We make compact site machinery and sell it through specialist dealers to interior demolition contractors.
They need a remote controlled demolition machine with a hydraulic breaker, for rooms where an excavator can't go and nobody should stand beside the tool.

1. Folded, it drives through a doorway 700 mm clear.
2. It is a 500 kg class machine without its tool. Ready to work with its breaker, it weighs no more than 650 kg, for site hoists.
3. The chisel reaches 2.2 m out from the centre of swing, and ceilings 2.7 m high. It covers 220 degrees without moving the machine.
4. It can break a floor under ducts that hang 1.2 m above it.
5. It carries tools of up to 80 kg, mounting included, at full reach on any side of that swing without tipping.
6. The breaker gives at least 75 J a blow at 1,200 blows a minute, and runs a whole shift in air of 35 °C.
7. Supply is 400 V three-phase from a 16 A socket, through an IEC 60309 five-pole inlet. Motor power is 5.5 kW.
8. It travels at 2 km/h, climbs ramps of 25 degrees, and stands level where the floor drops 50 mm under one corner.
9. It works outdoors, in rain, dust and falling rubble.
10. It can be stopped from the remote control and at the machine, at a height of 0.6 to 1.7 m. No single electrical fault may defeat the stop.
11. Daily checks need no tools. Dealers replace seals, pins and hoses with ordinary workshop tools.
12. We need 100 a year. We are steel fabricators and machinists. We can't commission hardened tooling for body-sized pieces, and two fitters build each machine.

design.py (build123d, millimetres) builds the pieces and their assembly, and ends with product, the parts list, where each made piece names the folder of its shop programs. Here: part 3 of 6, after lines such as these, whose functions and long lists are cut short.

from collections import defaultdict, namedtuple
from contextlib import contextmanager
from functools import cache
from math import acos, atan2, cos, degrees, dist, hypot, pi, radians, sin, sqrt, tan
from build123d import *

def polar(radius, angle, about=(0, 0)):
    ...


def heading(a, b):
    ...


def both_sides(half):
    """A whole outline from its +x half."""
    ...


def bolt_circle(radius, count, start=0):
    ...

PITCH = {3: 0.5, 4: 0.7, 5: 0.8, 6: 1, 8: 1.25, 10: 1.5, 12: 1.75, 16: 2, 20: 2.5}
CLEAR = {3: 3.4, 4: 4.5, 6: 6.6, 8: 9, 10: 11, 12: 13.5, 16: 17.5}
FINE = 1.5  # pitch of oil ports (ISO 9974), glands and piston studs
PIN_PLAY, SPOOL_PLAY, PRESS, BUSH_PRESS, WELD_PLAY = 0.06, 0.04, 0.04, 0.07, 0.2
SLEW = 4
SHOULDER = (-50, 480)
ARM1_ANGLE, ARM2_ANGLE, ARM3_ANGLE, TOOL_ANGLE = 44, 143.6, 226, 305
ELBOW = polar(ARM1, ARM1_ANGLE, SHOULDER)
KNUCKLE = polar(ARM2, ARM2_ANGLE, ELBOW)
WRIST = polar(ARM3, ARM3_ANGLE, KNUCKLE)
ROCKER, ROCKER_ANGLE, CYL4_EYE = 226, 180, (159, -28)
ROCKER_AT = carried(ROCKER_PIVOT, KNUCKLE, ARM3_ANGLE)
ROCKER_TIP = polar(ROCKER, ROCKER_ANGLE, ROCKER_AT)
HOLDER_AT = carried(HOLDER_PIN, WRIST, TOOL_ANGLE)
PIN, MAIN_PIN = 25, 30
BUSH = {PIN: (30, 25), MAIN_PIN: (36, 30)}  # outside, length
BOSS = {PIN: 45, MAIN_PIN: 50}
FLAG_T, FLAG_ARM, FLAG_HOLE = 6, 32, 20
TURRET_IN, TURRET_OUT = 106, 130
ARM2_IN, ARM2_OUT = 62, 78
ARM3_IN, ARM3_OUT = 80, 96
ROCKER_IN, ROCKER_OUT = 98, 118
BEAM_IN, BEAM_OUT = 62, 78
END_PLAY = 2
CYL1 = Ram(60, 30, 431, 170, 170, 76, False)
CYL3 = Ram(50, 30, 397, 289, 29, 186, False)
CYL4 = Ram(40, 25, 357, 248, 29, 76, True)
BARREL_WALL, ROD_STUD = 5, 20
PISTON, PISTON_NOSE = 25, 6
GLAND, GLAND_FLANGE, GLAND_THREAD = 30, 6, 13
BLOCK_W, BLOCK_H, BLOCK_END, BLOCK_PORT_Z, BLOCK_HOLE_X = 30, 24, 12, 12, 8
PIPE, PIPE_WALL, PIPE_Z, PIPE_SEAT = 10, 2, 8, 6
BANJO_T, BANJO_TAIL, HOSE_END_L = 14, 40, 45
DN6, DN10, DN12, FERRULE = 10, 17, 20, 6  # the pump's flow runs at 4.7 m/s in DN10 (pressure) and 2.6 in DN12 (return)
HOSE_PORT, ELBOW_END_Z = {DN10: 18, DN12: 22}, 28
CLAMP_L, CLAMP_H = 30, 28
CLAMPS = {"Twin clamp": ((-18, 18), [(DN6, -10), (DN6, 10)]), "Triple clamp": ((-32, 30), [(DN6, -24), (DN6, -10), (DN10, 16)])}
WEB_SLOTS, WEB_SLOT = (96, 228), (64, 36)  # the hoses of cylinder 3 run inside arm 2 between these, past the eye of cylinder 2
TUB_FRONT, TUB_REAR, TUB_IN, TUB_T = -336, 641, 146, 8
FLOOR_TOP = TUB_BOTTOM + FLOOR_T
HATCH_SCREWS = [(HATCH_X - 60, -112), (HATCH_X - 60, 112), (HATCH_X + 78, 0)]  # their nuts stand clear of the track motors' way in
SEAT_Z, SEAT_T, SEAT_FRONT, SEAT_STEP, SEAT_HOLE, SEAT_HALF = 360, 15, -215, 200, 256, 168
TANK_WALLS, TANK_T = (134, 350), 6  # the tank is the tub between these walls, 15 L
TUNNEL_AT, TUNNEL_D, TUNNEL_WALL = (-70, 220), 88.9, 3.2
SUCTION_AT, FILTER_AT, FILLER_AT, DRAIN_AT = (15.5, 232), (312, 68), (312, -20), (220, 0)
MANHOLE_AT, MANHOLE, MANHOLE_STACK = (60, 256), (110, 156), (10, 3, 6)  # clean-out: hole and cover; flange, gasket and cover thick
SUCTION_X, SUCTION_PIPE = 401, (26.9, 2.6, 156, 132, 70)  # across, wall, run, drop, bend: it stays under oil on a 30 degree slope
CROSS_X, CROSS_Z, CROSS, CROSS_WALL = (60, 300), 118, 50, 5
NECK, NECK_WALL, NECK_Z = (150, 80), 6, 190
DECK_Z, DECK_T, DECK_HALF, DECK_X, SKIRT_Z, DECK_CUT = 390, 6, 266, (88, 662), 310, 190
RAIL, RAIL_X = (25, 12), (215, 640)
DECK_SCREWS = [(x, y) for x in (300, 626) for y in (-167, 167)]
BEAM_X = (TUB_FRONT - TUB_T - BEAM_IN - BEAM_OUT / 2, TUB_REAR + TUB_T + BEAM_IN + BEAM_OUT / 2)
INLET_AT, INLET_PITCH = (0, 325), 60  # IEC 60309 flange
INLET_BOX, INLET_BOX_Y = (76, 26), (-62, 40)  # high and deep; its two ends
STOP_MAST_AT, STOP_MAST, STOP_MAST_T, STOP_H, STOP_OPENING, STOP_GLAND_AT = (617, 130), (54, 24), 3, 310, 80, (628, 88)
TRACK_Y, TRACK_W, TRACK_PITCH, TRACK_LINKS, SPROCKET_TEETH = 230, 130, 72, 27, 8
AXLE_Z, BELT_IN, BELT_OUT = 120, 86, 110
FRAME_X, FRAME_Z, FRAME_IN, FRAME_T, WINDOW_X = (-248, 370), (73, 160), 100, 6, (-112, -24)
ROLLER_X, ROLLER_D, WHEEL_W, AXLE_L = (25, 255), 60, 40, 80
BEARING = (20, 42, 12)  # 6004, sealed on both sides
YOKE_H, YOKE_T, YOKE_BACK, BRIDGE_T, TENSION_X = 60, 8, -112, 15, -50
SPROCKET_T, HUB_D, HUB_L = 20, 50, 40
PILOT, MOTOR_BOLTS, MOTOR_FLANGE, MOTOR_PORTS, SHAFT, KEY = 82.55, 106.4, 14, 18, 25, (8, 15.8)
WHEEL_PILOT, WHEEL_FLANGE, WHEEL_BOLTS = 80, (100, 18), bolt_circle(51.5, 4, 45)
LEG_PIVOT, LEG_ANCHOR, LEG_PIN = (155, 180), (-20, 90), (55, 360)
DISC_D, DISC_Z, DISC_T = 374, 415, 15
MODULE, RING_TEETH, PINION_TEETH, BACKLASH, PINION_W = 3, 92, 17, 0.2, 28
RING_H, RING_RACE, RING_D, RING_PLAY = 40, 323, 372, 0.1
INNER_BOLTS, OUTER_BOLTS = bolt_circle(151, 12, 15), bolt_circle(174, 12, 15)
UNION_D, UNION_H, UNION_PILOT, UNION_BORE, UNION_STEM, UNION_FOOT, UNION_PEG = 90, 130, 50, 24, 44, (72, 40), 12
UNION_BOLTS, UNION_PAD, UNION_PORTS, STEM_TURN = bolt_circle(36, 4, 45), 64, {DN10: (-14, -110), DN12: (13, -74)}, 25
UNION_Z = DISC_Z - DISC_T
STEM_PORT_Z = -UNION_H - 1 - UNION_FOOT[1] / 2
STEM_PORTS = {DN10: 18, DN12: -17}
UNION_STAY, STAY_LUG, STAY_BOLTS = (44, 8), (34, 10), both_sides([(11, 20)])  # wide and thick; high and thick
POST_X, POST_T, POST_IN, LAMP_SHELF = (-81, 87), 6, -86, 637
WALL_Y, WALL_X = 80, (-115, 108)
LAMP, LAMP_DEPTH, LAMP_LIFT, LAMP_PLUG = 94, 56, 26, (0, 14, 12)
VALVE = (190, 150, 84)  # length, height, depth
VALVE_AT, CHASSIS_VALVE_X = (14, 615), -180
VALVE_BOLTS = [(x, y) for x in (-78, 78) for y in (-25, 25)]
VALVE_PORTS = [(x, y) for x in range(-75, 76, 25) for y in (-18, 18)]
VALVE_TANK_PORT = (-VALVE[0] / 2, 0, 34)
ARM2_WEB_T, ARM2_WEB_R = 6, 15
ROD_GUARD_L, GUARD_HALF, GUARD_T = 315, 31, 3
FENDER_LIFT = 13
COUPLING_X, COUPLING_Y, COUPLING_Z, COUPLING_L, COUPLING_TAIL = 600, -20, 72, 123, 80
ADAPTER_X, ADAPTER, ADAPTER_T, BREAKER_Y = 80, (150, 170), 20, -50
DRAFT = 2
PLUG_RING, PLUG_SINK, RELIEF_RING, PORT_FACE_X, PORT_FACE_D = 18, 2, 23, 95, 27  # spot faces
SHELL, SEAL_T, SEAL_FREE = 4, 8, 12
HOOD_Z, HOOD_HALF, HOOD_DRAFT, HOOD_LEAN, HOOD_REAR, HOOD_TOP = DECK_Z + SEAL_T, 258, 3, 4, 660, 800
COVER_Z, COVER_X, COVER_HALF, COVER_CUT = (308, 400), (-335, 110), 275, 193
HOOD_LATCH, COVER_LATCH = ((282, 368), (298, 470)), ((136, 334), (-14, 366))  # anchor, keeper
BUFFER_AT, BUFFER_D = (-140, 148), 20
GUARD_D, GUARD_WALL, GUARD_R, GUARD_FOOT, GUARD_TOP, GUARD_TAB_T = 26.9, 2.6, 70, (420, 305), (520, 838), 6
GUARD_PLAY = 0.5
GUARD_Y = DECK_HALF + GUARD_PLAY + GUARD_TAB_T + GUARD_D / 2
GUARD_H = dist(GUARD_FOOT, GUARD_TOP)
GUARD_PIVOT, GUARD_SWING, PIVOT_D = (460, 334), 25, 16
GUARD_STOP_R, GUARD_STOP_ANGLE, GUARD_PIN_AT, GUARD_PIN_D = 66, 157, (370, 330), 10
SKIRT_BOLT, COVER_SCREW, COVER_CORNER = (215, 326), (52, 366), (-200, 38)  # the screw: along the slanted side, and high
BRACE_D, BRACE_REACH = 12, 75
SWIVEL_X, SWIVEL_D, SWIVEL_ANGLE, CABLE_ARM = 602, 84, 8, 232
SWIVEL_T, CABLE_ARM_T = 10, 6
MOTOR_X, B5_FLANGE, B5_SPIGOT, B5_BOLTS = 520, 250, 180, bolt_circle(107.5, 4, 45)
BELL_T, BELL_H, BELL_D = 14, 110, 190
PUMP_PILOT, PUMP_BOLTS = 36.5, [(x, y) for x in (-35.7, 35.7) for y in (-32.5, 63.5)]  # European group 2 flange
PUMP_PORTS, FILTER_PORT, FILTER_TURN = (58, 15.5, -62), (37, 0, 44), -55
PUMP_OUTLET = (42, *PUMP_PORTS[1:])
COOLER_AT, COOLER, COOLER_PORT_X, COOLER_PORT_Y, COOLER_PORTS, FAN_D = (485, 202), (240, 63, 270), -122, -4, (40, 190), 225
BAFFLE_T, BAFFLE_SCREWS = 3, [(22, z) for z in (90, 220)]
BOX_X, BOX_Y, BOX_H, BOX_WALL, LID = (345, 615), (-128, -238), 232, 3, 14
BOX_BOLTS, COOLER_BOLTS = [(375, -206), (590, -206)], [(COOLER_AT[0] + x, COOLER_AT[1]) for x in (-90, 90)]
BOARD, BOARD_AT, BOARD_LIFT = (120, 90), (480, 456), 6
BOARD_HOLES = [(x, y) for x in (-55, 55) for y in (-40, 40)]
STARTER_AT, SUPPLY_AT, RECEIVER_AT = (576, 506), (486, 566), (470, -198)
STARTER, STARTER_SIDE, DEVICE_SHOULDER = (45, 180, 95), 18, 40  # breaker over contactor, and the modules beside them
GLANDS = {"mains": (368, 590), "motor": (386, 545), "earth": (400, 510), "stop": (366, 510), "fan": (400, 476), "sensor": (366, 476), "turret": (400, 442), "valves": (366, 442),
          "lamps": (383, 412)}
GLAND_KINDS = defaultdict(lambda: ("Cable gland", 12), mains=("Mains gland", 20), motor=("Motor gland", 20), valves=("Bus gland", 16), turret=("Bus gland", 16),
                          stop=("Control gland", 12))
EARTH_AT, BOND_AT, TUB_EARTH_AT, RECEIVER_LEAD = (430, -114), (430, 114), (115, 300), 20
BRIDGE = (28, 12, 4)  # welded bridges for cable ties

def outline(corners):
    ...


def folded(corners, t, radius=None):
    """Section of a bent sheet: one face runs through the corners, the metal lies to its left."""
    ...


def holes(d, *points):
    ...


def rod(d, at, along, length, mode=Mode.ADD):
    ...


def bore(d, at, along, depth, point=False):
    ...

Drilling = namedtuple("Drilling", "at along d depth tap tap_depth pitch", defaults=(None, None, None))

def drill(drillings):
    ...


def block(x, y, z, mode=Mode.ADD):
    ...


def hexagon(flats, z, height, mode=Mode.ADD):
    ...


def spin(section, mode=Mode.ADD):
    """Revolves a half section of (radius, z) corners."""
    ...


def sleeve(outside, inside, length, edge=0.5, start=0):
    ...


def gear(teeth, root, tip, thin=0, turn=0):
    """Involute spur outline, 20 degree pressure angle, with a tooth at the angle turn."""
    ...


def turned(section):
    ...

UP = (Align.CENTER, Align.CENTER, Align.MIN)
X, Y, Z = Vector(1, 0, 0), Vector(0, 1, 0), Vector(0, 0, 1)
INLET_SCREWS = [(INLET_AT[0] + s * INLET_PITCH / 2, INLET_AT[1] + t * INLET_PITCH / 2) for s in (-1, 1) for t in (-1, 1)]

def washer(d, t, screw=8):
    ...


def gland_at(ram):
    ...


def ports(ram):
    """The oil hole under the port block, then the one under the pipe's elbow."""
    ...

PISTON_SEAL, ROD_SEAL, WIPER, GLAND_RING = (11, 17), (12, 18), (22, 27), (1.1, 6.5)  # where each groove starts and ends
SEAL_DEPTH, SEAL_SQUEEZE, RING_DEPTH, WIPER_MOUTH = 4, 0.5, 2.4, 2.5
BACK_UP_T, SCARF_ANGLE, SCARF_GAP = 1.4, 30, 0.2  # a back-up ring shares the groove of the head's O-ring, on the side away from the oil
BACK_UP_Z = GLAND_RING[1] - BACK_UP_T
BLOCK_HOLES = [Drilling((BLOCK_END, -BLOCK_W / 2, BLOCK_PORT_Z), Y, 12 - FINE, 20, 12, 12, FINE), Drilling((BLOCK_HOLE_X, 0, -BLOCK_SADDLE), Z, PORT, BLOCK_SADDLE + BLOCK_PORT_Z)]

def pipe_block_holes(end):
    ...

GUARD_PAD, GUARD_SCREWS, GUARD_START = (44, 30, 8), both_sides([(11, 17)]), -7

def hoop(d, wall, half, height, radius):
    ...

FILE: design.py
@cache
def cover_body(inset=0, bottom=COVER_Z[0], rear=COVER_X[1]):
    """The deck cover as a solid, or with inset the room inside it."""
    top, front, half = COVER_Z[1] - inset, COVER_X[0] + inset, COVER_HALF - inset
    plan = lambda g: [(x, y, *r) for y, x, *r in both_sides([(half + g, rear + 60), (half + g, COVER_CORNER[0] - g / 7 + inset / 7, 200 + g - inset),
                                                               (half - COVER_CORNER[1] + g * 0.75 + inset / 4, front - g, 45 + g - inset)])]
    with BuildPart() as part:
        extrude(Plane.XY.offset(bottom) * outline(plan((COVER_Z[0] - bottom) * tan(radians(DRAFT)))), top - bottom + 5, dir=Z, taper=DRAFT)
        extrude(Plane.XZ * outline([(rear + 70, 0), (rear + 70, top), (-205, top, 700 - inset), (-405, top - 36), (-405, 0)]), 300, both=True, mode=Mode.INTERSECT)
        crown = [f for f in part.faces() if f.normal_at().Z > 0.9]
        rim = [e for f in crown for e in f.edges() if sum(e in g.edges() for g in crown) == 1 and e.center().X < rear]
        fillet(rim, 16 - inset)
        split(bisect_by=Plane.YZ.offset(rear), keep=Keep.BOTTOM)
    return part.part


def cover_screw(side):
    """On the slanted side of the cover's nose; z points outward."""
    corner, lean = Vector(COVER_CORNER[0], side * COVER_HALF, COVER_Z[0]), tan(radians(DRAFT))
    along = Vector(COVER_X[0] - COVER_CORNER[0], -side * COVER_CORNER[1]).normalized()
    out = along.cross(Z) * side
    return Plane(corner + along * COVER_SCREW[0] + (Z - out * lean) * (COVER_SCREW[1] - COVER_Z[0]), x_dir=along, z_dir=out + Z * lean)


COVER_HOLES = [Drilling((COVER_LATCH[1][0], s * COVER_HALF, COVER_LATCH[1][1]), -s * Y, CLEAR[6], 3 * SHELL) for s in (-1, 1)]
COVER_HOLES += [Drilling(at.origin + at.z_dir, -at.z_dir, CLEAR[6], 3 * SHELL) for at in map(cover_screw, (-1, 1))]


def make_deck_cover():
    """Unlatched, and with the front legs down, it slides off forward and bares the chassis valves."""
    with BuildPart() as part:
        add(cover_body())
        add(cover_body(SHELL, COVER_Z[0] - 10, COVER_X[1] + 10), mode=Mode.SUBTRACT)
        bore(2 * COVER_CUT, (0, 0, COVER_Z[0]), Z, COVER_Z[1])
        block((0, COVER_X[1]), (-COVER_CUT, COVER_CUT), COVER_Z, Mode.SUBTRACT)
        drill(COVER_HOLES)
    return part.part


GUARD_HOOP = (GUARD_D, GUARD_WALL, GUARD_Y, GUARD_H, GUARD_R)


def make_guard_frame():
    return hoop(*GUARD_HOOP)


BRACE_L = (BRACE_REACH - GUARD_D / 2) * sqrt(2)


def make_guard_brace():
    with BuildPart() as part:
        Cylinder(BRACE_D / 2, BRACE_L + 2 * BRACE_D)
        for s in (-1, 1):
            split(bisect_by=Plane((0, 0, s * BRACE_L / 2), z_dir=(-1, 0, s)), keep=Keep.BOTTOM)
    return part.part


def make_guard_tab():
    """Its slot runs on the head of the stop screw."""
    play = degrees(0.3 / GUARD_STOP_R)
    with BuildPart() as part:
        with BuildSketch():
            add(outline([(352, SKIRT_Z, 5), (484, SKIRT_Z, 20), (484, 378, 30), (362, 378, 40)]))
            holes(PIVOT_D + 0.2, GUARD_PIVOT)
            holes(GUARD_PIN_D + 0.2, GUARD_PIN_AT)
            SlotArc(Edge.make_circle(GUARD_STOP_R, Plane(GUARD_PIVOT), GUARD_STOP_ANGLE + play, GUARD_STOP_ANGLE + GUARD_SWING - play), 13.6, mode=Mode.SUBTRACT)
        extrude(amount=GUARD_TAB_T)
    return part.part


PIVOT_L = GUARD_TAB_T + 2 * GUARD_PLAY


def make_guard_pivot():
    """Screwed tight on the skirt; the tab turns on it."""
    return turned(sleeve(PIVOT_D, CLEAR[8], PIVOT_L, 0.3)[:4] + [(CLEAR[8] / 2, PIVOT_L), (CLEAR[8] / 2, 0)])


def make_swivel_plate():
    front = GUARD_TOP[0] - SWIVEL_X - 16
    with BuildPart() as part:
        with BuildSketch():
            add(outline([(front, -92, 8), (42, -72, 20), (42, 72, 20), (front, 92, 8)]))
            holes(CLEAR[12], (0, 0))
        extrude(amount=6)
    return part.part


def make_swivel_disc():
    return washer(SWIVEL_D, SWIVEL_T, 12)


CABLE_ARM_SECTION = [(-40, 0), (CABLE_ARM - 15, 0), (CABLE_ARM + 15, -20)]
CLAMP_X = 180


def make_cable_arm():
    with BuildPart() as part:
        extrude(folded(CABLE_ARM_SECTION, CABLE_ARM_T), 40, both=True)
        extrude(Plane.XZ * outline([(x, z, *r) for z, x, *r in both_sides([(40, -40, 38), (40, 25, 30), (24, 55, 20), (24, CABLE_ARM + 20)])]), 50, both=True, mode=Mode.INTERSECT)
        bore(CLEAR[12], (0, 0, 0), Y, CABLE_ARM_T)
        for z in (-15, 15):
            bore(6, (CLAMP_X, 0, z), Y, 30)
    return part.part


def make_control_board():
    with BuildPart() as part:
        with BuildSketch():
            Rectangle(*BOARD)
            holes(3.2, *BOARD_HOLES)
        extrude(amount=1.6)
    return part.part


# ================================================================ standard parts
FLATS = {6: 10, 8: 13, 12: 18, 16: 24}


def cap_screw(d, length):
    with BuildPart() as part:
        spin(sleeve({3: 5.5, 4: 7, 6: 10, 8: 13, 10: 16, 12: 18, 16: 24}[d], 0, d, d / 16))
        rod(d, (0, 0, 0), -Z, length)
        hexagon(0.8 * d, d / 2, d, Mode.SUBTRACT)
    return part.part

def hex_bolt(d, length):
    with BuildPart() as part:
        hexagon(FLATS[d], 0, {8: 5.3, 12: 7.5}[d])
        rod(d, (0, 0, 0), -Z, length)
    return part.part


def sunk_screw(d, length):
    with BuildPart() as part:
        spin([(0, -length), (d / 2, -length), (d / 2, -0.62 * d), (1.12 * d, 0), (0, 0)])
        hexagon(5, -3.5, 4, Mode.SUBTRACT)
    return part.part


def nut(d, height, collar=0, flats=None):
    with BuildPart() as part:
        hexagon(flats or FLATS[d], 0, height)
        if collar:
            rod(0.88 * FLATS[d], (0, 0, height), Z, collar)
        bore(d, (0, 0, 0), Z, height + collar)
    return part.part


def o_ring(inside, cord):
    with BuildPart() as part:
        Torus((inside + cord) / 2, cord / 2)
    return part.part


def back_up_ring(ram):
    """Shuts the gap behind the O-ring. Its scarf cut opens to pass over the head's pilot."""
    with BuildPart() as part:
        with BuildSketch():
            Circle(ram.bore / 2)
            holes(ram.bore - 2 * RING_DEPTH, (0, 0))
        extrude(amount=BACK_UP_T)
        with Locations(Pos((ram.bore - RING_DEPTH) / 2, 0, BACK_UP_T / 2) * Rot(SCARF_ANGLE, 0, 0)):
            Box(2 * RING_DEPTH, 4 * BACK_UP_T, SCARF_GAP, mode=Mode.SUBTRACT)
    return part.part


def seal(inside):
    """A lipped ring, drawn free: it is squeezed by SEAL_SQUEEZE."""
    a, b, wide = inside / 2, inside / 2 + SEAL_DEPTH + SEAL_SQUEEZE, ROD_SEAL[1] - ROD_SEAL[0]
    face = [(a, 0), (a + 0.8, 0), ((a + b) / 2, 2.2), (b - 0.8, 0), (b, 0)]
    return turned(face + [(r, wide - z) for r, z in reversed(face)])


def rod_seal(d):
    return seal(d - 2 * SEAL_SQUEEZE)


def wiper(d):
    """Its foot snaps into the open groove; its lip reaches out to the head's face, and is drawn free."""
    r, foot, high = d / 2, WIPER[1] - WIPER[0], GLAND - WIPER[0]
    out = r + SEAL_DEPTH + 0.2
    return turned([(r + 0.5, 0), (out, 0), (out, foot), (r + 2, foot), (r + 0.5, high), (r - SEAL_SQUEEZE, high), (r + 0.5, foot - 1)])


def piston_seal(ram):
    return seal(ram.bore - 2 * SEAL_DEPTH)


# ================================================================ bought units; TAPS holds the threads of each
TAPS = defaultdict(list)


def thread(name, male, d, at, along, depth, pitch=None):
    TAPS[name].append({"male": male, "d": d, "pitch": pitch or PITCH[d], "from": list(Vector(at)), "to": list(Vector(at) + Vector(along) * depth)})


def tapped(name, d, at, along, depth, pitch=None):
    bore(d, at, along, depth)
    thread(name, False, d, at, along, depth, pitch)


def stud(name, d, at, along, depth, pitch=None):
    rod(d, at, along, depth)
    thread(name, True, d, at, along, depth, pitch)


def make_grease_nipple():
    with BuildPart() as part:
        hexagon(9, 0, 3)
        spin([(0, 3), (2.2, 3), (2.2, 5), (3.2, 6.5), (2, 9), (0, 9)])
        stud("Grease nipple", 8, (0, 0, 0), -Z, 6)
    return part.part


def make_hose_banjo():
    with BuildPart() as part:
        rod(20, (0, 0, 0), Z, BANJO_T - 3)
        hexagon(17, BANJO_T - 3, 3)
        rod(10, (0, 0, 6), X, 16)
        rod(14, (16, 0, 7), X, BANJO_TAIL - 16)
        stud("Hose banjo", 12, (0, 0, 0), -Z, 9, FINE)
        bore(5, (0, 0, -9), Z, 18)
        bore(4, (0, 0, 6), X, BANJO_TAIL)
    return part.part


TEE_Z = 9


def hose_end(name, d, branch=0):
    """A tee has a second hose end of that size along x."""
    with BuildPart() as part:
        hexagon(d + 6, 0, 2 * TEE_Z)
        rod(min(d + 8, DN12 + FERRULE), (0, 0, 2 * TEE_Z), Z, HOSE_END_L - 2 * TEE_Z)
        stud(name, d, (0, 0, 0), -Z, 12, FINE)
        if branch:
            rod(branch, (0, 0, TEE_Z), X, HOSE_END_L)
            bore(branch - 7, (0, 0, TEE_Z), X, HOSE_END_L)
        bore(d - 7, (0, 0, -12), Z, HOSE_END_L + 12)
    return part.part


def make_tool_hose_end():
    return hose_end("Tool hose end", 16)


def make_drain_tee():
    return hose_end("Drain tee", 16, 15)


def angled_end(name, size, ways=(X,)):
    """A swivel on a straight adapter, with a crimped hose end in each of these ways."""
    d, corner = HOSE_PORT[size], (0, 0, ELBOW_END_Z)
    with BuildPart() as part:
        hexagon(d + 5, 0, ELBOW_END_Z - size / 2)
        with Locations(corner):
            Box(*[size + FERRULE + 1] * 3)
        stud(name, d, (0, 0, 0), -Z, 12, FINE)
        for out in ways:
            rod(size + FERRULE, corner, out, HOSE_END_L)
        for out in ways:
            bore(size - 8, corner, out, HOSE_END_L)
        bore(size - 7, (0, 0, -12), Z, ELBOW_END_Z + 12 + size / 2)
    return part.part


def make_union_housing():
    """It hangs from z = 0 and turns with the turret; its ports face +y."""
    with BuildPart() as part:
        spin(sleeve(UNION_D, 0, UNION_H, 2, -UNION_H))
        rod(UNION_PILOT, (0, 0, 0), Z, 5)
        block((-30, 30), (0, UNION_PAD), (-UNION_H + 2, -54))
        bore(UNION_STEM + 0.1, (0, 0, -UNION_H), Z, UNION_H - 3)
        bore(UNION_BORE + 8, (0, 0, -3), Z, 8)
        for x, y in UNION_BOLTS:
            tapped("Union housing", 8, (x, y, 0), -Z, 18)
        for size, (x, z) in UNION_PORTS.items():
            tapped("Union housing", HOSE_PORT[size], (x, UNION_PAD, z), -Y, 15, FINE)
    return part.part


def make_union_stem():
    """It stands still; its ports face +y, and its peg lies in the stay."""
    wide, high = UNION_FOOT
    with BuildPart() as part:
        with BuildSketch(Plane.XY.offset(STEM_PORT_Z)):
            RectangleRounded(wide, wide, 3)
        extrude(amount=high / 2, both=True)
        rod(UNION_STEM, (0, 0, -3.1), -Z, UNION_H)
        rod(UNION_PEG, (0, 0, STEM_PORT_Z), Vector(*polar(1, -STEM_TURN)), CROSS_X[0] + 14)
        bore(UNION_BORE, (0, 0, 0), -Z, UNION_H + 2 * high)
        fillet([e for e in part.edges().filter_by(GeomType.CIRCLE) if abs(2 * e.radius - UNION_BORE) < 0.01], 3)
        for size, x in STEM_PORTS.items():
            tapped("Union stem", HOSE_PORT[size], (x, wide / 2, STEM_PORT_Z), -Y, 15, FINE)
    return part.part


def plug(name, d, length, pitch=FINE):
    with BuildPart() as part:
        stud(name, d, (0, 0, 0), -Z, length, pitch)
        hexagon(d / 2, -4, 4, Mode.SUBTRACT)
    return part.part


def make_flanged_plug():
    with BuildPart() as part:
        spin(sleeve(PLUG_RING - 1, 0, 3))
        stud("Flanged plug", 12, (0, 0, 0), -Z, 8, FINE)
        hexagon(6, -2, 5, Mode.SUBTRACT)
    return part.part


def make_relief_valve():
    """Its nose seals in the pressure gallery; it spills sideways into the drain."""
    with BuildPart() as part:
        stud("Relief valve", 20, (0, 0, 0), -Z, 18, FINE)
        rod(14, (0, 0, -18), -Z, 24)
        rod(12 - FINE, (0, 0, -42), -Z, 14)
        hexagon(10, -4, 4, Mode.SUBTRACT)
    return part.part


def grommet(hole, t):
    r = hole / 2
    return turned([(r - 2, 3), (r + 4, 3), (r + 4, 0), (r, 0), (r, -t), (r + 0.8, -t), (r - 1, -t - 3), (r - 2, -t - 3)])


def make_slot_grommet():
    long, wide = WEB_SLOT
    with BuildPart() as part:
        for grow, z, high, mode in ((8, 0, 3, Mode.ADD), (0, -ARM2_WEB_T, ARM2_WEB_T, Mode.ADD), (1.6, -ARM2_WEB_T - 2, 2, Mode.ADD), (-4, -ARM2_WEB_T - 2, ARM2_WEB_T + 5, Mode.SUBTRACT)):
            with BuildSketch(Plane.XY.offset(z)):
                SlotOverall(long + grow, wide + grow)
            extrude(amount=high, mode=mode)
    return part.part


def hose_clamp(name):
    """Two halves and a cover plate, which one screw draws onto the hoses; these run along x."""
    wide, bores = CLAMPS[name]
    with BuildPart() as part:
        block((-CLAMP_L / 2, CLAMP_L / 2), wide, (0, CLAMP_H))
        fillet(part.edges().filter_by(Axis.Z), 2)
        for d, y in bores:
            bore(d, (-CLAMP_L / 2, y, CLAMP_H / 2), X, CLAMP_L)
        bore(CLEAR[6], (0, 0, 0), Z, CLAMP_H)
    return part.part


def make_breather():
    with BuildPart() as part:
        hexagon(17, 0, 6)
        stud("Breather", 12, (0, 0, 0), -Z, 12, FINE)
        bore(6, (0, 0, -12), Z, 18)
    return part.part


def make_tool_coupling():
    with BuildPart() as part:
        spin([(0, 0), (12, 0), (12, 30), (15, 30), (15, 62), (17, 64), (17, 108), (13, 110), (13, COUPLING_L), (0, COUPLING_L)])
        for z in (0, 16, 112):
            hexagon(27, z, 11)
        stud("Tool coupling", 20, (0, 0, 0), -Z, 20, FINE)
        rod(18, (0, 0, -20), -Z, COUPLING_TAIL - 20)
        bore(10, (0, 0, -COUPLING_TAIL), Z, COUPLING_TAIL + COUPLING_L)
        tapped("Tool coupling", 16, (0, 0, COUPLING_L), -Z, 14, FINE)
    return part.part


def orbital_shaft(name, length):
    """From the shoulder, with its parallel key, DIN 6885 8 x 7."""
    with BuildPart() as part:
        rod(SHAFT + 5, (0, 0, 0), Z, 60.9)
        spin(sleeve(SHAFT - 0.02, 0, length, start=-length)[:2] + [(SHAFT / 2 - 0.01, 0), (0, 0), (0, -length)])
        block((8, KEY[1] - 0.3), (-KEY[0] / 2, KEY[0] / 2), (2 - length, -2))
        tapped(name, 8, (0, 0, -length), Z, 20)
    return part.part


TRACK_MOTOR_L, SLEW_MOTOR_L = 92, 185
TRACK_NOSE, SLEW_NOSE = TRACK_Y - HUB_L / 2 - TUB_IN - 1, DISC_T + 1
TRACK_PORTS = (0, WHEEL_FLANGE[0] / 2 + 2, TRACK_MOTOR_L - 20)


def make_track_motor():
    """The flange's face lies on z = 0, the shaft points to -z, the ports to +y."""
    (wide, thick), r = WHEEL_FLANGE, WHEEL_PILOT / 2
    with BuildPart() as part:
        with BuildSketch():
            RectangleRounded(wide, wide, 14)
        extrude(amount=thick)
        spin([(0, -TRACK_NOSE), (r - 1, -TRACK_NOSE), (r, 1 - TRACK_NOSE), (r, thick + 2), (48, thick + 6), (48, TRACK_MOTOR_L - 3), (45, TRACK_MOTOR_L), (0, TRACK_MOTOR_L)])
        block((-32, 32), (0, TRACK_PORTS[1]), (TRACK_PORTS[2] - 16, TRACK_PORTS[2] + 16))
        for x, y in WHEEL_BOLTS:
            tapped("Track motor", 10, (x, y, 0), Z, thick)
        for s in (-1, 1):
            tapped("Track motor", 12, (s * MOTOR_PORTS, *TRACK_PORTS[1:]), -Y, 12, FINE)
        bore(SHAFT + 5.1, (0, 0, -TRACK_NOSE), Z, 60)
    return part.part


def make_track_motor_shaft():
    return orbital_shaft("Track motor shaft", HUB_L - 1)


def make_slew_motor():
    """The flange lies on z = 0, the shaft points to -z."""
    body, nose = SLEW_MOTOR_L, SLEW_NOSE
    with BuildPart() as part:
        extrude(outline([(86, 0, 13), (0, 54, 44), (-86, 0, 13), (0, -54, 44)]), MOTOR_FLANGE, dir=Z)
        rod(132, (0, 0, 0), Z, MOTOR_FLANGE, Mode.INTERSECT)
        spin([(0, -nose), (PILOT / 2 - 1, -nose), (PILOT / 2, 1 - nose), (PILOT / 2, 59), (39, 61), (39, body - 44), (41, body - 42), (41, body - 3), (38, body), (0, body)])
        for s in (-1, 1):
            bore(CLEAR[12], (s * MOTOR_BOLTS / 2, 0, 0), Z, MOTOR_FLANGE)
            tapped("Slew motor", 12, (s * MOTOR_PORTS, 0, body), -Z, 12, FINE)
        bore(SHAFT + 5.1, (0, 0, -nose), Z, 60)
    return part.part


def make_slew_motor_shaft():
    return orbital_shaft("Slew motor shaft", PINION_W - 1)


def race(gap):
    r = RING_RACE / 2 + gap
    return [(r, 0), (r, 18 - gap), (r + 4, 22), (r, 26 + gap), (r, RING_H + 4)]


def make_slew_gear_ring():
    r = MODULE * RING_TEETH / 2
    with BuildPart() as part:
        spin([(0, 0), *race(0)[:-1], (RING_RACE / 2, RING_H), (0, RING_H)])
        extrude(gear(RING_TEETH, r - 0.8 * MODULE, r + 1.25 * MODULE, -BACKLASH, SLEW - 90), RING_H, dir=Z, mode=Mode.SUBTRACT)
        with Locations(*[(x, y, RING_H) for x, y in INNER_BOLTS]):
            CounterBoreHole(CLEAR[8] / 2, 7, 10)
    return part.part


def make_slew_outer_ring():
    with BuildPart() as part:
        spin([(RING_D / 2, 4), (RING_RACE / 2 + 0.05, 4), *race(0.05)[1:], (RING_D / 2, RING_H + 4)])
        for x, y in OUTER_BOLTS:
            tapped("Slew outer ring", 8, (x, y, RING_H + 4), -Z, 20)
    return part.part


VALVE_PLUG = (-83, 45, 30)


def valve_bank(name, power_beyond):
    """Inlet and six sections with their solenoids; the mounting face is z = 0, the hose nipples point to +z.

    Nipple 1 is the pressure inlet. Nipple 0 is the power-beyond outlet, with the tank port in the end face, or else the tank outlet itself.
    """
    length, height, depth = VALVE
    with BuildPart() as part:
        block((-length / 2, length / 2), (-38, 38), (0, depth - 20))
        for x, y in VALVE_PORTS[2:]:
            rod(23, (x, 0, 30), Y * y, height / 2)
            block((x - 13, x - 12), (0, 38 * y / 18), (depth - 22, depth), Mode.SUBTRACT)
        trunks = [DN10, DN10] if power_beyond else [DN12, DN10, DN10, DN10]
        for (x, y), size in zip(VALVE_PORTS, trunks + [DN6] * len(VALVE_PORTS)):
            rod(size + FERRULE, (x, y, depth - 20), Z, 20)
        block((-length / 2, -68), (38, VALVE_PLUG[1]), (15, 45))
        for x, y in VALVE_BOLTS:
            tapped(name, 8, (x, y, 0), Z, 18)
        if power_beyond:
            tapped(name, HOSE_PORT[DN12], VALVE_TANK_PORT, X, 16, FINE)
    return part.part


def make_work_lamp():
    """It stands on its foot and shines toward -x."""
    face = Plane((6 - LAMP_DEPTH, 0, LAMP_LIFT + LAMP / 2), x_dir=Y, z_dir=X)
    with BuildPart() as part:
        for depth, size in ((0, LAMP), (22, LAMP), (LAMP_DEPTH, LAMP - 30)):
            with BuildSketch(face.offset(depth)):
                RectangleRounded(size, size, 18)
        loft(ruled=True)
        block((-12, 10), (-14, 14), (0, LAMP_LIFT + 20))
        tapped("Work lamp", 8, (0, 0, 0), Z, 18)
    return part.part


def make_lamp_lens():
    with BuildPart() as part:
        for depth, size in ((0, LAMP - 10), (4, LAMP - 14), (7, LAMP - 34)):
            with BuildSketch(Plane((6 - LAMP_DEPTH - depth, 0, LAMP_LIFT + LAMP / 2), x_dir=Y, z_dir=X)):
                RectangleRounded(size, size, 20)
        loft(ruled=True)
    return part.part


MOTOR_GLAND = (GLANDS["motor"][0] - MOTOR_X, 0, GLANDS["motor"][1] - DECK_Z - BELL_T)


def make_electric_motor():
    with BuildPart() as part:
        spin([(0, -4), (B5_SPIGOT / 2 - 0.02, -4), (B5_SPIGOT / 2 - 0.02, 0), (B5_FLANGE / 2, 0), (B5_FLANGE / 2, 12), (78, 12), (82, 40), (82, 235), (97, 235), (97, 315, 22), (0, 315)])
        with Locations((0, 0, 45)), PolarLocations(88, 24, 7.5):
            Box(16, 4, 190, align=UP)
        block((-150, -50), (MOTOR_GLAND[1], 62), (80, 175))  # terminal box
        with Locations((0, 0, 315)), PolarLocations(50, 12):
            Box(40, 8, 6, mode=Mode.SUBTRACT)
        with Locations(*B5_BOLTS):
            Cylinder(7, 12, align=UP, mode=Mode.SUBTRACT)
        bore(30.1, (0, 0, -4), Z, 230)
        bore(100.6, (0, 0, 55), Z, 150)
    return part.part


def make_motor_rotor():
    with BuildPart() as part:
        spin([(0, -60), (14, -60), (14, -10), (15, -10), (15, 60), (50, 60), (50, 200), (15, 200), (15, 225.9), (0, 225.9)])
        block((10, 17), (-4, 4), (-56, -12))
    return part.part


def make_shaft_coupling():
    motor, pump = (28 - PRESS) / 2, (15 - PRESS) / 2
    with BuildPart() as part:
        spin([(motor, -10), (32, -10), (32, -45), (30, -45), (30, -60), (32, -60), (32, -95), (pump, -95), (pump, -62), (motor, -62)])
        block((0, 17.3), (-4, 4), (-60, -10), Mode.SUBTRACT)
        block((0, 9.3), (-2, 2), (-95, -62), Mode.SUBTRACT)
    return part.part


def make_bell_housing():
    with BuildPart() as part:
        spin([(B5_SPIGOT / 2, 0), (B5_FLANGE / 2, 0), (B5_FLANGE / 2, -BELL_T), (BELL_D / 2, -BELL_T), (84, -BELL_H), (PUMP_PILOT / 2, -BELL_H), (PUMP_PILOT / 2, 14 - BELL_H), (78, 14 - BELL_H), (B5_SPIGOT / 2, -6)])
        for x, y in B5_BOLTS:
            bore(14, (x, y, 0), -Z, BELL_T)
        for x, y in PUMP_BOLTS:
            tapped("Bell housing", 8, (x, y, -BELL_H), Z, 14)
    return part.part


def make_gear_pump():
    with BuildPart() as part:
        with BuildSketch():
            with Locations((0, 15.5)):
                RectangleRounded(90, 114, 9)
        extrude(amount=-10)
        with BuildSketch():
            with Locations((0, 15.5)):
                RectangleRounded(80, 100, 34)
        extrude(amount=-100)
        rod(PUMP_PILOT - 0.04, (0, 0, 0), Z, 5)
        rod(26, PUMP_OUTLET, -X, PUMP_OUTLET[0] + PUMP_PORTS[0])  # pressure port and suction nipple
        for x, y in PUMP_BOLTS:
            bore(CLEAR[8], (x, y, 0), -Z, 10)
        bore(15.06, (0, 0, 5), -Z, 85)
        tapped("Gear pump", HOSE_PORT[DN10], PUMP_OUTLET, -X, 15, FINE)
    return part.part


def make_pump_shaft():
    with BuildPart() as part:
        rod(15, (0, 0, -79.9), Z, 122)
        block((6, 9), (-2, 2), (20, 40))
    return part.part


def make_return_filter():
    with BuildPart() as part:
        spin([(0, -140), (28, -140), (29, 0), (34, 0), (34, 60), (28, 70), (0, 70)])
        with BuildSketch():
            SlotOverall(110, 24, rotation=90)
        extrude(amount=10)
        hexagon(24, 70, 10)
        inlet = Vector(*polar(1, FILTER_TURN))
        rod(30, (0, 0, FILTER_PORT[2]), inlet, FILTER_PORT[0])
        tapped("Return filter", HOSE_PORT[DN12], (*polar(FILTER_PORT[0], FILTER_TURN), FILTER_PORT[2]), -inlet, 15, FINE)
        for y in (-45, 45):
            bore(CLEAR[8], (0, y, 0), Z, 10)
    return part.part


def make_filler_breather():
    with BuildPart() as part:
        spin([(0, 0), (14, 0), (14, 35), (23, 35), (23, 62, 6), (0, 62)])
        stud("Filler breather", 20, (0, 0, 0), -Z, 12, FINE)
    return part.part


def make_oil_temperature_sensor():
    with BuildPart() as part:
        hexagon(19, 0, 10)
        rod(18, (0, 0, 10), Z, 18)
        stud("Oil temperature sensor", 12, (0, 0, 0), -Z, 10, FINE)
        rod(7, (0, 0, -10), -Z, 18)
    return part.part


def make_oil_cooler():
    """The fan's shroud is on the -y side."""
    wide, deep, high = COOLER
    with BuildPart() as part:
        Box(wide, deep, high, align=UP)
        with Locations(*[(0, deep / 2, z) for z in range(30, high - 20, 10)]):
            Box(wide - 24, 8, 5, mode=Mode.SUBTRACT)
        rod(FAN_D, (0, -deep / 2, high / 2), -Y, 42)
        bore(FAN_D - 12, (0, -deep / 2 - 42, high / 2), Y, 6)
        rod(64, (0, -deep / 2, high / 2), -Y, 50)
        for z in COOLER_PORTS:
            rod(28, (COOLER_PORT_X, COOLER_PORT_Y, z), X, 4)
            tapped("Oil cooler", HOSE_PORT[DN12], (COOLER_PORT_X, COOLER_PORT_Y, z), X, 15, FINE)
        for x, _ in COOLER_BOLTS:
            tapped("Oil cooler", 8, (x - COOLER_AT[0], 0, 0), Z, 18)
        for s in (-1, 1):
            for y, z in BAFFLE_SCREWS:
                tapped("Oil cooler", 6, (s * wide / 2, y, z), -s * X, 15)
    return part.part


# the electrical box and what is in it are drawn in the machine's x and z; their z runs outward from the box's back
BOX_DEPTH = BOX_Y[0] - BOX_Y[1] - LID
BOX_MID, BOX_SIZE = (sum(BOX_X) / 2, DECK_Z + BOX_H / 2), (BOX_X[1] - BOX_X[0], BOX_H)
LID_SCREWS = [(BOX_MID[0] + s * (BOX_SIZE[0] / 2 - 7), BOX_MID[1] + t * (BOX_H / 2 - 7)) for s in (-1, 1) for t in (-1, 1)]
DEVICE_SCREWS = [(x, z + dz) for x, z in (STARTER_AT, SUPPLY_AT) for dz in (-30, 30)]
RECEIVER_SCREWS = [RECEIVER_AT[0] + x for x in (-48, 48)]


def make_electrical_box():
    with BuildPart() as part:
        with BuildSketch():
            with Locations(BOX_MID):
                RectangleRounded(*BOX_SIZE, 6)
        extrude(amount=BOX_DEPTH)
        offset(amount=-BOX_WALL, openings=part.faces().sort_by(Axis.Z)[-1])
        for at in LID_SCREWS:
            rod(11, (*at, 0), Z, BOX_DEPTH)
            tapped("Electrical box", 4, (*at, BOX_DEPTH), -Z, 12)
        for x, y in BOARD_HOLES:
            at = (BOARD_AT[0] + x, BOARD_AT[1] + y)
            rod(7, (*at, 0), Z, BOX_WALL + BOARD_LIFT)
            tapped("Electrical box", 3, (*at, BOX_WALL + BOARD_LIFT), -Z, 7)
        for x, y in BOX_BOLTS:
            rod(18, (x, DECK_Z, BOX_Y[0] - y), Y, 20)
            tapped("Electrical box", 8, (x, DECK_Z, BOX_Y[0] - y), Y, 17)
        for x in RECEIVER_SCREWS:
            rod(10, (x, DECK_Z + BOX_H, BOX_Y[0] - RECEIVER_AT[1]), -Y, 10)
            tapped("Electrical box", 4, (x, DECK_Z + BOX_H, BOX_Y[0] - RECEIVER_AT[1]), -Y, 8)
        bore(12, (RECEIVER_AT[0] + RECEIVER_LEAD, DECK_Z + BOX_H, BOX_Y[0] - RECEIVER_AT[1]), -Y, BOX_WALL)
        for name, at in GLANDS.items():
            rod(GLAND_KINDS[name][1] + 8, (*at, 0), Z, 8)
            tapped("Electrical box", GLAND_KINDS[name][1], (*at, 0), Z, 8, FINE)
        for at in DEVICE_SCREWS:
            bore(CLEAR[4], (*at, 0), Z, BOX_WALL)
    return part.part


def make_box_lid():
    with BuildPart() as part:
        with BuildSketch():
            with Locations(BOX_MID):
                RectangleRounded(*BOX_SIZE, 6)
        extrude(amount=LID)
        offset(amount=-BOX_WALL, openings=part.faces().sort_by(Axis.Z)[0])
        for at in LID_SCREWS:
            rod(11, (*at, 0), Z, LID)
        with Locations(*[(*at, LID) for at in LID_SCREWS]):
            CounterBoreHole(CLEAR[4] / 2, 4, LID - 3)
    return part.part


def make_motor_starter():
    wide, high, deep = STARTER
    with BuildPart() as part:
        Box(wide + STARTER_SIDE, high, DEVICE_SHOULDER, align=UP)
        with Locations((STARTER_SIDE / 2, 0)):
            Box(wide, high - 44, deep, align=UP)
        with Locations((-wide / 2, 45)):
            Box(STARTER_SIDE, 45, 56, align=UP)  # phase-sequence relay, over the fuse and the terminals
        for y in (-30, 30):
            tapped("Motor starter", 4, (0, y, 0), Z, 10)
    return part.part


def make_power_supply():
    with BuildPart() as part:
        Box(105, 86, DEVICE_SHOULDER, align=UP)
        Box(105, 45, 56, align=UP)
        for y in (-30, 30):
            tapped("Power supply", 4, (0, y, 0), Z, 10)
    return part.part


def cable_gland(name, d, hole):
    with BuildPart() as part:
        hexagon(d + 4, 0, 4)
        spin([(0, 4), (d / 2 + 2, 4), (d / 2 + 2, 22, 5), (0, 22)])
        stud(name, d, (0, 0, 0), -Z, 8, FINE)
        bore(hole, (0, 0, -8), Z, 30)
    return part.part


def make_radio_receiver():
    with BuildPart() as part:
        Box(110, 44, 3, align=UP)
        Box(80, 50, 30, align=UP)
        rod(9, (25, 0, 30), Z, 70)  # aerial
        for x in RECEIVER_SCREWS:
            bore(CLEAR[4], (x - RECEIVER_AT[0], 0, 0), Z, 3)
    return part.part


def make_mains_inlet():
    with BuildPart() as part:
        with BuildSketch():
            RectangleRounded(76, 76, 8)
            holes(CLEAR[6], *[(y - INLET_AT[0], z - INLET_AT[1]) for y, z in INLET_SCREWS])
        extrude(amount=8)
        spin([(0, -26), (14, -26), (14, -TUB_T), (27, -TUB_T), (27, 0), (32, 0), (32, 52), (28, 52), (28, 14), (0, 14)])
        for x, y in bolt_circle(15, 5, -90):
            rod(5, (x, y, 14), Z, 34)
    return part.part


def make_inlet_back_box():
    """Shuts the inlet's terminals off from the tub. Its rim lies on z = 0, and its left end takes the gland."""
    (high, deep), (left, right) = INLET_BOX, INLET_BOX_Y
    with BuildPart() as part:
        block(INLET_BOX_Y, (-high / 2, high / 2), (-deep, 0))
        fillet(part.edges().filter_by(Axis.Z), 6)
        block((left + 8, right - 8), (3 - high / 2, high / 2 - 3), (2 - deep, 0), Mode.SUBTRACT)
        for y, z in INLET_SCREWS:
            at = (y - INLET_AT[0], z - INLET_AT[1], 0)
            rod(12, at, -Z, deep)
            tapped("Inlet back box", 6, at, -Z, 12)
        tapped("Inlet back box", 20, (left, 0, -deep / 2), X, 8, FINE)
    return part.part


def make_stop_button():
    with BuildPart() as part:
        spin([(0, -36), (10, -36), (10, 0), (15, 0), (15, 14), (9, 14), (9, 20), (20, 20), (20, 32, 7), (0, 32)])
        stud("Stop button", 22, (0, 0, 0), -Z, 18, FINE)
    return part.part


def make_guard_pin():
    r = GUARD_PIN_D / 2
    return turned([(0, -24), (r - 1, -24), (r, -22), (r, 0), (8, 0), (8, 4), (6, 10), (11, 17), (11, 20), (4, 20), (4, 24), (0, 24)])


def make_rubber_buffer():
    with BuildPart() as part:
        rod(BUFFER_D, (0, 0, 0), Z, COVER_Z[1] - SHELL - SEAT_Z + 0.5)
        stud("Rubber buffer", 8, (0, 0, 0), -Z, 10)
    return part.part


def latch(ends, anchor, keeper):
    """A rubber strap from its anchor, with a foot under each eye."""
    length = dist(*ends)
    with BuildPart() as part:
        with BuildSketch():
            SlotCenterPoint((length / 2, 0), (0, 0), 22)
            with Locations((length, 0)):
                Circle(15)
            with Locations((length * 0.62, 0)):
                SlotOverall(length * 0.42, 8, mode=Mode.SUBTRACT)
        extrude(amount=8)
        for x, foot in ((0, anchor), (length, keeper)):
            rod(16, (x, 0, 0), -Z, foot)
            bore(CLEAR[6], (x, 0, -foot), Z, foot + 8)
    return part.part


def make_hood_latch():
    return latch(HOOD_LATCH, 1, 13)


def make_cover_latch():
    return latch(COVER_LATCH, 10, 3)


def make_side_reflector():
    with BuildPart() as part:
        with BuildSketch():
            SlotOverall(84, 38)
        extrude(amount=4)
        chamfer(part.edges().group_by(Axis.Z)[-1], 2)
    return part.part


def make_cable_clamp():
    with BuildPart() as part:
        Box(30, 44, 19, align=UP)
        bore(14, (-15, 0, 8), X, 30)
        for y in (-15, 15):
            bore(CLEAR[6], (0, y, 0), Z, 19)
    return part.part


# ================================================================ where each copy goes, what holds it, and in which order
PLACES, BODIES, JOINS, ORDER = defaultdict(list), defaultdict(list, chassis=[]), [], []
JOINTS, LOOPS, STOPS, RAMS, BANJOS, TIES, GLAND_COPIES, HOSE_ENDS, HOSE_CLAMPS = [], [], [], {}, {}, {}, {}, {}, {}
open_steps = [ORDER]

SIDE, END = Rot(90, 0, 0), Plane.YZ.location  # a drawing seen from the left, and from behind
FLIP = Rot(180, 0, 0)
TURRET = Rot(0, 0, SLEW)
ARM = TURRET * SIDE
AT_ARM1, AT_ARM2, AT_ARM3, AT_ROCKER, AT_LINK, AT_TOOL = (ARM * Pos(*at) * Rot(0, 0, angle) for at, angle in (
    (SHOULDER, ARM1_ANGLE), (ELBOW, ARM2_ANGLE), (KNUCKLE, ARM3_ANGLE), (ROCKER_AT, ROCKER_ANGLE), (ROCKER_TIP, heading(ROCKER_TIP, HOLDER_AT)), (WRIST, TOOL_ANGLE)))
AT_BREAKER = AT_TOOL * Pos(ADAPTER_X + ADAPTER_T, BREAKER_Y)
AT_MOTOR = Pos(MOTOR_X, 0, DECK_Z + BELL_T)
AT_PUMP, AT_COOLER = AT_MOTOR * Pos(0, 0, -BELL_H), Pos(*COOLER_AT, DECK_Z)
AT_BOX = Pos(0, BOX_Y[0], 0) * SIDE
AT_MANHOLE = Plane((TANK_WALLS[0], *MANHOLE_AT), x_dir=Y, z_dir=-X).location
AT_STOP_MAST = Pos(*STOP_MAST_AT, DECK_Z) * Rot(0, -HOOD_LEAN, 0) * Pos(STOP_MAST_T, 0)
AT_STOP = AT_STOP_MAST * Plane((0, 0, STOP_H), x_dir=Y, z_dir=X).location
AT_CHASSIS_VALVE = Pos(CHASSIS_VALVE_X, 0, FLOOR_TOP) * Rot(0, 0, 180)
AT_TURRET_VALVE = TURRET * Plane((VALVE_AT[0], WALL_Y + POST_T, VALVE_AT[1]), x_dir=X, z_dir=Y).location
AT_UNION, AT_STEM = TURRET * Pos(0, 0, UNION_Z), Pos(0, 0, UNION_Z) * Rot(0, 0, STEM_TURN)
AT_STAY = Pos(CROSS_X[0] - UNION_STAY[1] / 2, 0, CROSS_Z + CROSS / 2) * END


def spot(at, *point):
    return [round(v, 3) for v in (at * Pos(*point)).position]


def way(at, direction):
    return [round(v, 6) for v in (at * Pos(Vector(direction))).position - at.position]


def facing(origin, z_dir, x_dir=None):
    return Plane(origin, x_dir=x_dir, z_dir=z_dir).location


def place(piece, at, body="chassis", **joins):
    PLACES[piece].append(at)
    copy = f"{piece}-{len(PLACES[piece])}"
    BODIES[body].append(copy)
    for how, others in joins.items():
        JOINS.extend([copy, other, how] for other in ([others] if isinstance(others, str) else others))
    return copy


def step(copies, at, direction, travel):
    open_steps[-1].append({"put": copies, "from": way(at, direction), "travel": travel})


def put(piece, at, body="chassis", come=Z, travel=40, **joins):
    copy = place(piece, at, body, **joins)
    step([copy], at, come, travel)
    return copy


def put_all(piece, spots, body="chassis", travel=40, **joins):
    copies = [place(piece, at, body, **joins) for at in spots]
    step(copies, spots[0], Z, travel)
    return copies


@contextmanager
def group(name, at=Location(), come=Z, travel=100, moves=None):
    """What is put inside is built aside, and then fitted as one."""
    open_steps.append([])
    yield
    steps = open_steps.pop()
    ORDER.append({"group": name, "steps": steps})
    if moves:
        open_steps[-1].append({"put": ["@" + name], "path": [way(at, move) for move in moves]})
    else:
        step(["@" + name], at, come, travel)


def hinge(name, on, moves, at, limits=None, axis=Z, **more):
    JOINTS.append({"name": name, "type": "hinge", "on": on, "moves": moves, "at": spot(at), "axis": way(at, axis), **({"range": limits} if limits else {}), **more})


def fit_bushes(boss, at, length, body, d=PIN):
    for turn in (Location(), FLIP):
        put("Bush" if d == PIN else "Main bush", at * turn * Pos(0, 0, length / 2 - BUSH[d][1]), body, press=boss)


def fit_pin(piece, span, frame, flag, body, side=-1, end=None):
    """A flagged pin from that side of its fork; its plain end takes the grease nipple, or a washer that ties the fork, and then the flag's end has the nipple."""
    at = frame * Pos(*flag[0]) * Rot(0, 0, flag[1]) * (FLIP if side < 0 else Location()) * Pos(0, 0, -span / 2)
    with group(f"{piece} {len(PLACES[piece]) + 1} with its flag", at, Z, span + 3):
        put("Pin flag", at * Pos(0, 0, span), body, weld=put(piece, at, body))
    put("Flag bolt, thread lock", at * Pos(FLAG_ARM, 0, span + FLAG_T), body, travel=15)
    if end:
        lift = FENDER_LIFT if end == "Hose fender" else 0
        if lift:
            put("Fender spacer", at * FLIP, body)
        put(end, at * FLIP * Pos(0, 0, lift), body)
        put(f"Cap screw M8x{30 if lift else 16}, thread lock", at * FLIP * Pos(0, 0, lift + 4), body)
    put("Grease nipple", at * (Pos(0, 0, span + FLAG_T) if end else FLIP), body, travel=10)

def fit_cylinder(name, size, ram, frame, base, tip, forks, on, to, roll, tails, come, travel):
    """Builds a cylinder, and lays it between its two pins. roll turns the ports about it, tails aim its two hoses."""
    eyes = {ARM2_IN: "Narrow eye", ARM3_IN: "Middle eye", ROCKER_IN: "Rocker eye", TURRET_IN: "Turret eye"}
    kind = lambda piece: ({CYL1: "large ", CYL4: "small "}.get(ram, "") + piece).capitalize()
    at_base = frame * Pos(*base) * Rot(0, 0, heading(base, tip))
    length, moving = dist(base, tip), name + " rod"
    at_tip, at = at_base * Pos(length, 0) * Rot(0, 0, 180), at_base * Rot(0, 90, 0) * Rot(0, 0, roll)
    out, skin, sign = length - ram.closed, ram.bore / 2 + BARREL_WALL, -1 if ram.reverse else 1
    at_block = at * facing((skin, 0, ports(ram)[0] - sign * BLOCK_HOLE_X), X, sign * Z)
    at_gland, at_piston = at * Pos(0, 0, gland_at(ram)), at * Pos(0, 0, ram.floor + out)
    at_pad = at_tip * facing((GUARD_START, BOSS[PIN] / 2, 0), Y, Z)
    with group(name, at_base, come, travel):
        tube = put(f"{size} cylinder barrel", at, name)
        put(kind("Port block"), at_block, name, weld=tube)
        elbow = put(kind("Pipe elbow"), at * facing((skin, 0, ports(ram)[1]), X, sign * Z), name, weld=tube)
        # with both seal welds run, the pipe slides into the elbow; it is silver soldered in its two seats
        with group(name + " pipe", at_block, moves=[(-PIPE_SEAT - 1, 0, 0), (0, 0, 40)]):
            manifold = put("Long port block" if ram is CYL3 else "Pipe block", at_block, name, weld=tube)
            put(f"{size} cylinder pipe", at_block * facing((ram.block - PIPE_SEAT, 0, PIPE_Z), X), name, solder=[manifold, elbow])
        lid = put(kind("Cylinder cap"), at, name, -Z, weld=tube)  # once the bore has been honed
        lug = put(eyes[forks[0]], at_base, name, -X, weld=lid)  # once the cap's weld has been dressed flat and leak tested
        fit_bushes(lug, at_base, forks[0] - END_PLAY, name)
        BANJOS[name] = [at_block * facing(hole.at, -hole.along, (cos(radians(tail)), 0, sin(radians(tail)))) for hole, tail in zip((BLOCK_HOLES[0], pipe_block_holes(ram.block)[0]), tails)]
        for at_banjo in BANJOS[name]:
            put("Hose banjo", at_banjo, name, travel=15)
        with group(moving, at, Z, ram.stroke - out + 60):
            shaft = put(f"{size} cylinder rod", at_piston * Pos(0, 0, PISTON), moving)
            lug = put(eyes[forks[1]], at_tip, moving, -X, weld=shaft)
            if ram is CYL4:
                put("Guard pad", at_pad, moving, weld=lug)
            fit_bushes(lug, at_tip, forks[1] - END_PLAY, moving)
            with group(name + " head", at, -Z, ram.stroke - out + 120):
                head = put(kind("Cylinder head"), at_gland, name)
                put(kind("Back-up ring"), at_gland * Pos(0, 0, BACK_UP_Z), name, -Z)
                put(kind("Head ring"), at_gland * Pos(0, 0, (GLAND_RING[0] + BACK_UP_Z) / 2), name, -Z)
                for piece, groove in (("Rod seal", ROD_SEAL), ("Wiper", WIPER)):
                    put(kind(piece) if ram is CYL4 else piece, at_gland * Pos(0, 0, groove[0]), name)
            with group(name + " piston", at, -Z, 90):
                plunger = put(kind("Piston"), at_piston, moving)
                put(kind("Piston seal"), at_piston * Pos(0, 0, PISTON_SEAL[0]), moving)
        if ram is CYL4:
            put("Rod guard", at_tip * facing((0, 0, 0), X, Y), moving, X, 70)
            put_all("Cap screw M6x10, thread lock", [at_pad * Pos(*p, GUARD_PAD[2] + GUARD_T) for p in GUARD_SCREWS], moving, 20)
    hinge(name + " swing", on, name, at_base)
    JOINTS.append({"name": name + " stroke", "type": "slide", "on": name, "moves": moving, "at": spot(at_gland), "axis": way(at, Z), "range": [-round(out, 2), round(ram.stroke - out, 2)]})
    STOPS.extend({"joint": name + " stroke", "at": end, "between": [plunger, met]} for end, met in zip(JOINTS[-1]["range"], (lid, head)))
    LOOPS.append({"between": [moving, to], "at": spot(at_tip), "axis": way(at_tip, Z)})
    RAMS[name] = ram, [tube, plunger]


def fit_bridge(name, at, foot, up, along, plate, body="chassis"):
    """A bridge on that plate, for a cable that runs along it."""
    frame = at * facing(foot, along.cross(up), along)
    TIES[name] = put("Tie bridge", frame * Pos(0, 0, -BRIDGE[2] / 2), body, Y, 15, weld=plate), frame


def fit_hose_end(name, size, at, body="chassis", angled=True):
    """A trunk hose's end; an angled one points along x."""
    put(f"{'Elbow' if angled else 'Straight'} hose end DN{12 if size == DN12 else 10}", at, body, travel=14)
    HOSE_ENDS[name] = mouth(body, at, *(((HOSE_END_L, 0, ELBOW_END_Z), X) if angled else ((0, 0, HOSE_END_L), Z)))


def fit_clamp(name, piece, at, body):
    put(piece, at, body, travel=15)
    put("Cap screw M6x35, thread lock", at * Pos(0, 0, CLAMP_H), body)
    HOSE_CLAMPS[name] = body, at, CLAMPS[piece][1]


def fit_blank(at, body="chassis"):
    """Keeps a spare thread clean."""
    put("Large washer", at, body)
    put("Blanking bolt, thread lock", at * Pos(0, 0, 2), body)


def fit_motor_banjos(name, at, tails, body):
    BANJOS[name] = [at * Pos(s * MOTOR_PORTS, 0) * Rot(0, 0, tail) for s, tail in zip((-1, 1), tails)]
    put_all("Hose banjo", BANJOS[name], body, 15)


def fit_wheel(piece, body, at, come, travel):
    with group(body, at, come, travel):
        axle = put("Wheel axle", at * Pos(0, 0, -AXLE_L / 2))
        rim = put(piece, at * Pos(0, 0, -WHEEL_W / 2), body, travel=70)
        for turn in (Location(), FLIP):
            seat = at * turn * Pos(0, 0, WHEEL_W / 2 - BEARING[2])
            step([place("Bearing inner ring", seat, press=axle), place("Bearing outer ring", seat, body, press=rim)], seat, Z, 40)
            put("Wheel spacer", seat * Pos(0, 0, BEARING[2]))
            if piece == "Track roller":
                put("Axle bolt, thread lock", at * turn * Pos(0, 0, FRAME_IN / 2))
    hinge(body, "chassis", body, at)


def leg_frame(name):
    side = -1 if "left" in name else 1
    return facing((BEAM_X["rear" in name], side * LEG_PIVOT[0], LEG_PIVOT[1]), side * X, side * Y)


def weld_chassis():
    floor = put("Tub floor", SIDE, come=Y)
    put_all("Weld nut", [Pos(*p, FLOOR_TOP) for p in HATCH_SCREWS], weld=floor)
    sides = [put("Tub side", Pos(0, y, 0) * SIDE, come=come, weld=floor) for y, come in ((-TUB_IN, Z), (TUB_IN + TUB_T, -Z))]
    for x in CROSS_X:
        put("Cross member", Pos(x, TUB_IN, CROSS_Z) * SIDE, come=Y, travel=320, weld=sides)
    walls = [put(piece, Pos(x, 0, 0) * END, come=Y, travel=330, weld=[floor, *sides]) for piece, x in zip(("Tank front wall", "Tank rear wall"), TANK_WALLS)]
    put("Hose tunnel", END * Pos(*TUNNEL_AT, TANK_WALLS[0] - TANK_T), travel=250, weld=walls)
    put("Tank flange", AT_MANHOLE, weld=walls[0])
    put("Suction pipe", facing((SUCTION_X, *SUCTION_AT), -Y, Z), come=Y, travel=60, weld=walls[1])
    ends = [put("Tub front", Pos(TUB_FRONT - TUB_T, 0, 0) * END, come=-Z, weld=[floor, *sides]), put("Tub rear", Pos(TUB_REAR, 0, 0) * END, weld=[floor, *sides])]
    for name, x, z in (("mains 1", 545, 305), ("mains 2", 455, 305), ("stop", 490, 350), ("valves 2", 22, 170)):
        fit_bridge(name, Location(), (x, -TUB_IN, z), Y, X, sides[0])
    for name, y in (("valves 1", -72), ("lamps 1", -52), ("turret 1", -32), ("sensor", 40)):
        fit_bridge(name, Location(), (TANK_WALLS[1] + TANK_T, y, 320), X, Z, walls[1])
    fit_bridge("stop 2", Location(), (TUB_REAR, -72, 368), -X, Y, ends[1])
    for name, y in (("turret 2", 10), ("lamps 2", -12)):
        fit_bridge(name, Location(), (CROSS_X[0] - CROSS / 2, y, CROSS_Z), -X, Z, "Cross member-1")
    fit_bridge("tub earth", Location(), (545, TUB_IN, 335), -Y, X, sides[1])
    put("Stay lug", AT_STAY * Pos(0, 0, UNION_STAY[1]), come=Y, weld="Cross member-1")
    put("Ring seat", Pos(0, 0, SEAT_Z - SEAT_T), travel=60, weld=[*sides, *walls])
    for side, (_, y) in zip(sides, DECK_SCREWS):
        put("Deck rail", Pos(0, y, DECK_Z - DECK_T - RAIL[1]), weld=side)
    for plate, x, s in zip(ends, BEAM_X, (-1, 1)):
        at = facing((x, 0, 0), s * X, s * Y)
        for z, turn in ((-BEAM_OUT / 2, 180), (BEAM_IN / 2, 0)):
            neck = put("Beam neck", at * Pos(0, NECK_Z, z - BEAM_IN), weld=plate)
            inner, plate = plate, put("Beam plate", at * Rot(0, turn, 0) * Pos(0, 0, BEAM_IN / 2), come=-Z if turn else Z, weld=neck)
        put_all("Beam boss", [at * Pos(*p) for p in both_sides([LEG_PIVOT])], travel=90, weld=[inner, plate])
    for side, s in zip(sides, (-1, 1)):
        pads = [put("Frame pad", facing((x, s * (TUB_IN + TUB_T), CROSS_Z), s * Y, X), weld=side) for x in CROSS_X]
        at = Pos(0, s * TRACK_Y, 0)
        with group(f"track frame at {side}", at, s * Y):
            frame = put("Track frame", at * END, weld=pads)
            for y in (-AXLE_L / 2, FRAME_IN / 2):
                put("Roller rail", at * Pos(0, y, 0) * SIDE, come=-Y, weld=frame)
            put("Tension plate", at * Pos(TENSION_X, 0, AXLE_Z) * END, come=-Z, travel=240, weld=frame)
    for k, at in enumerate(PLACES["Beam boss"]):
        fit_bushes(f"Beam boss-{k + 1}", at, BEAM_OUT, "chassis")
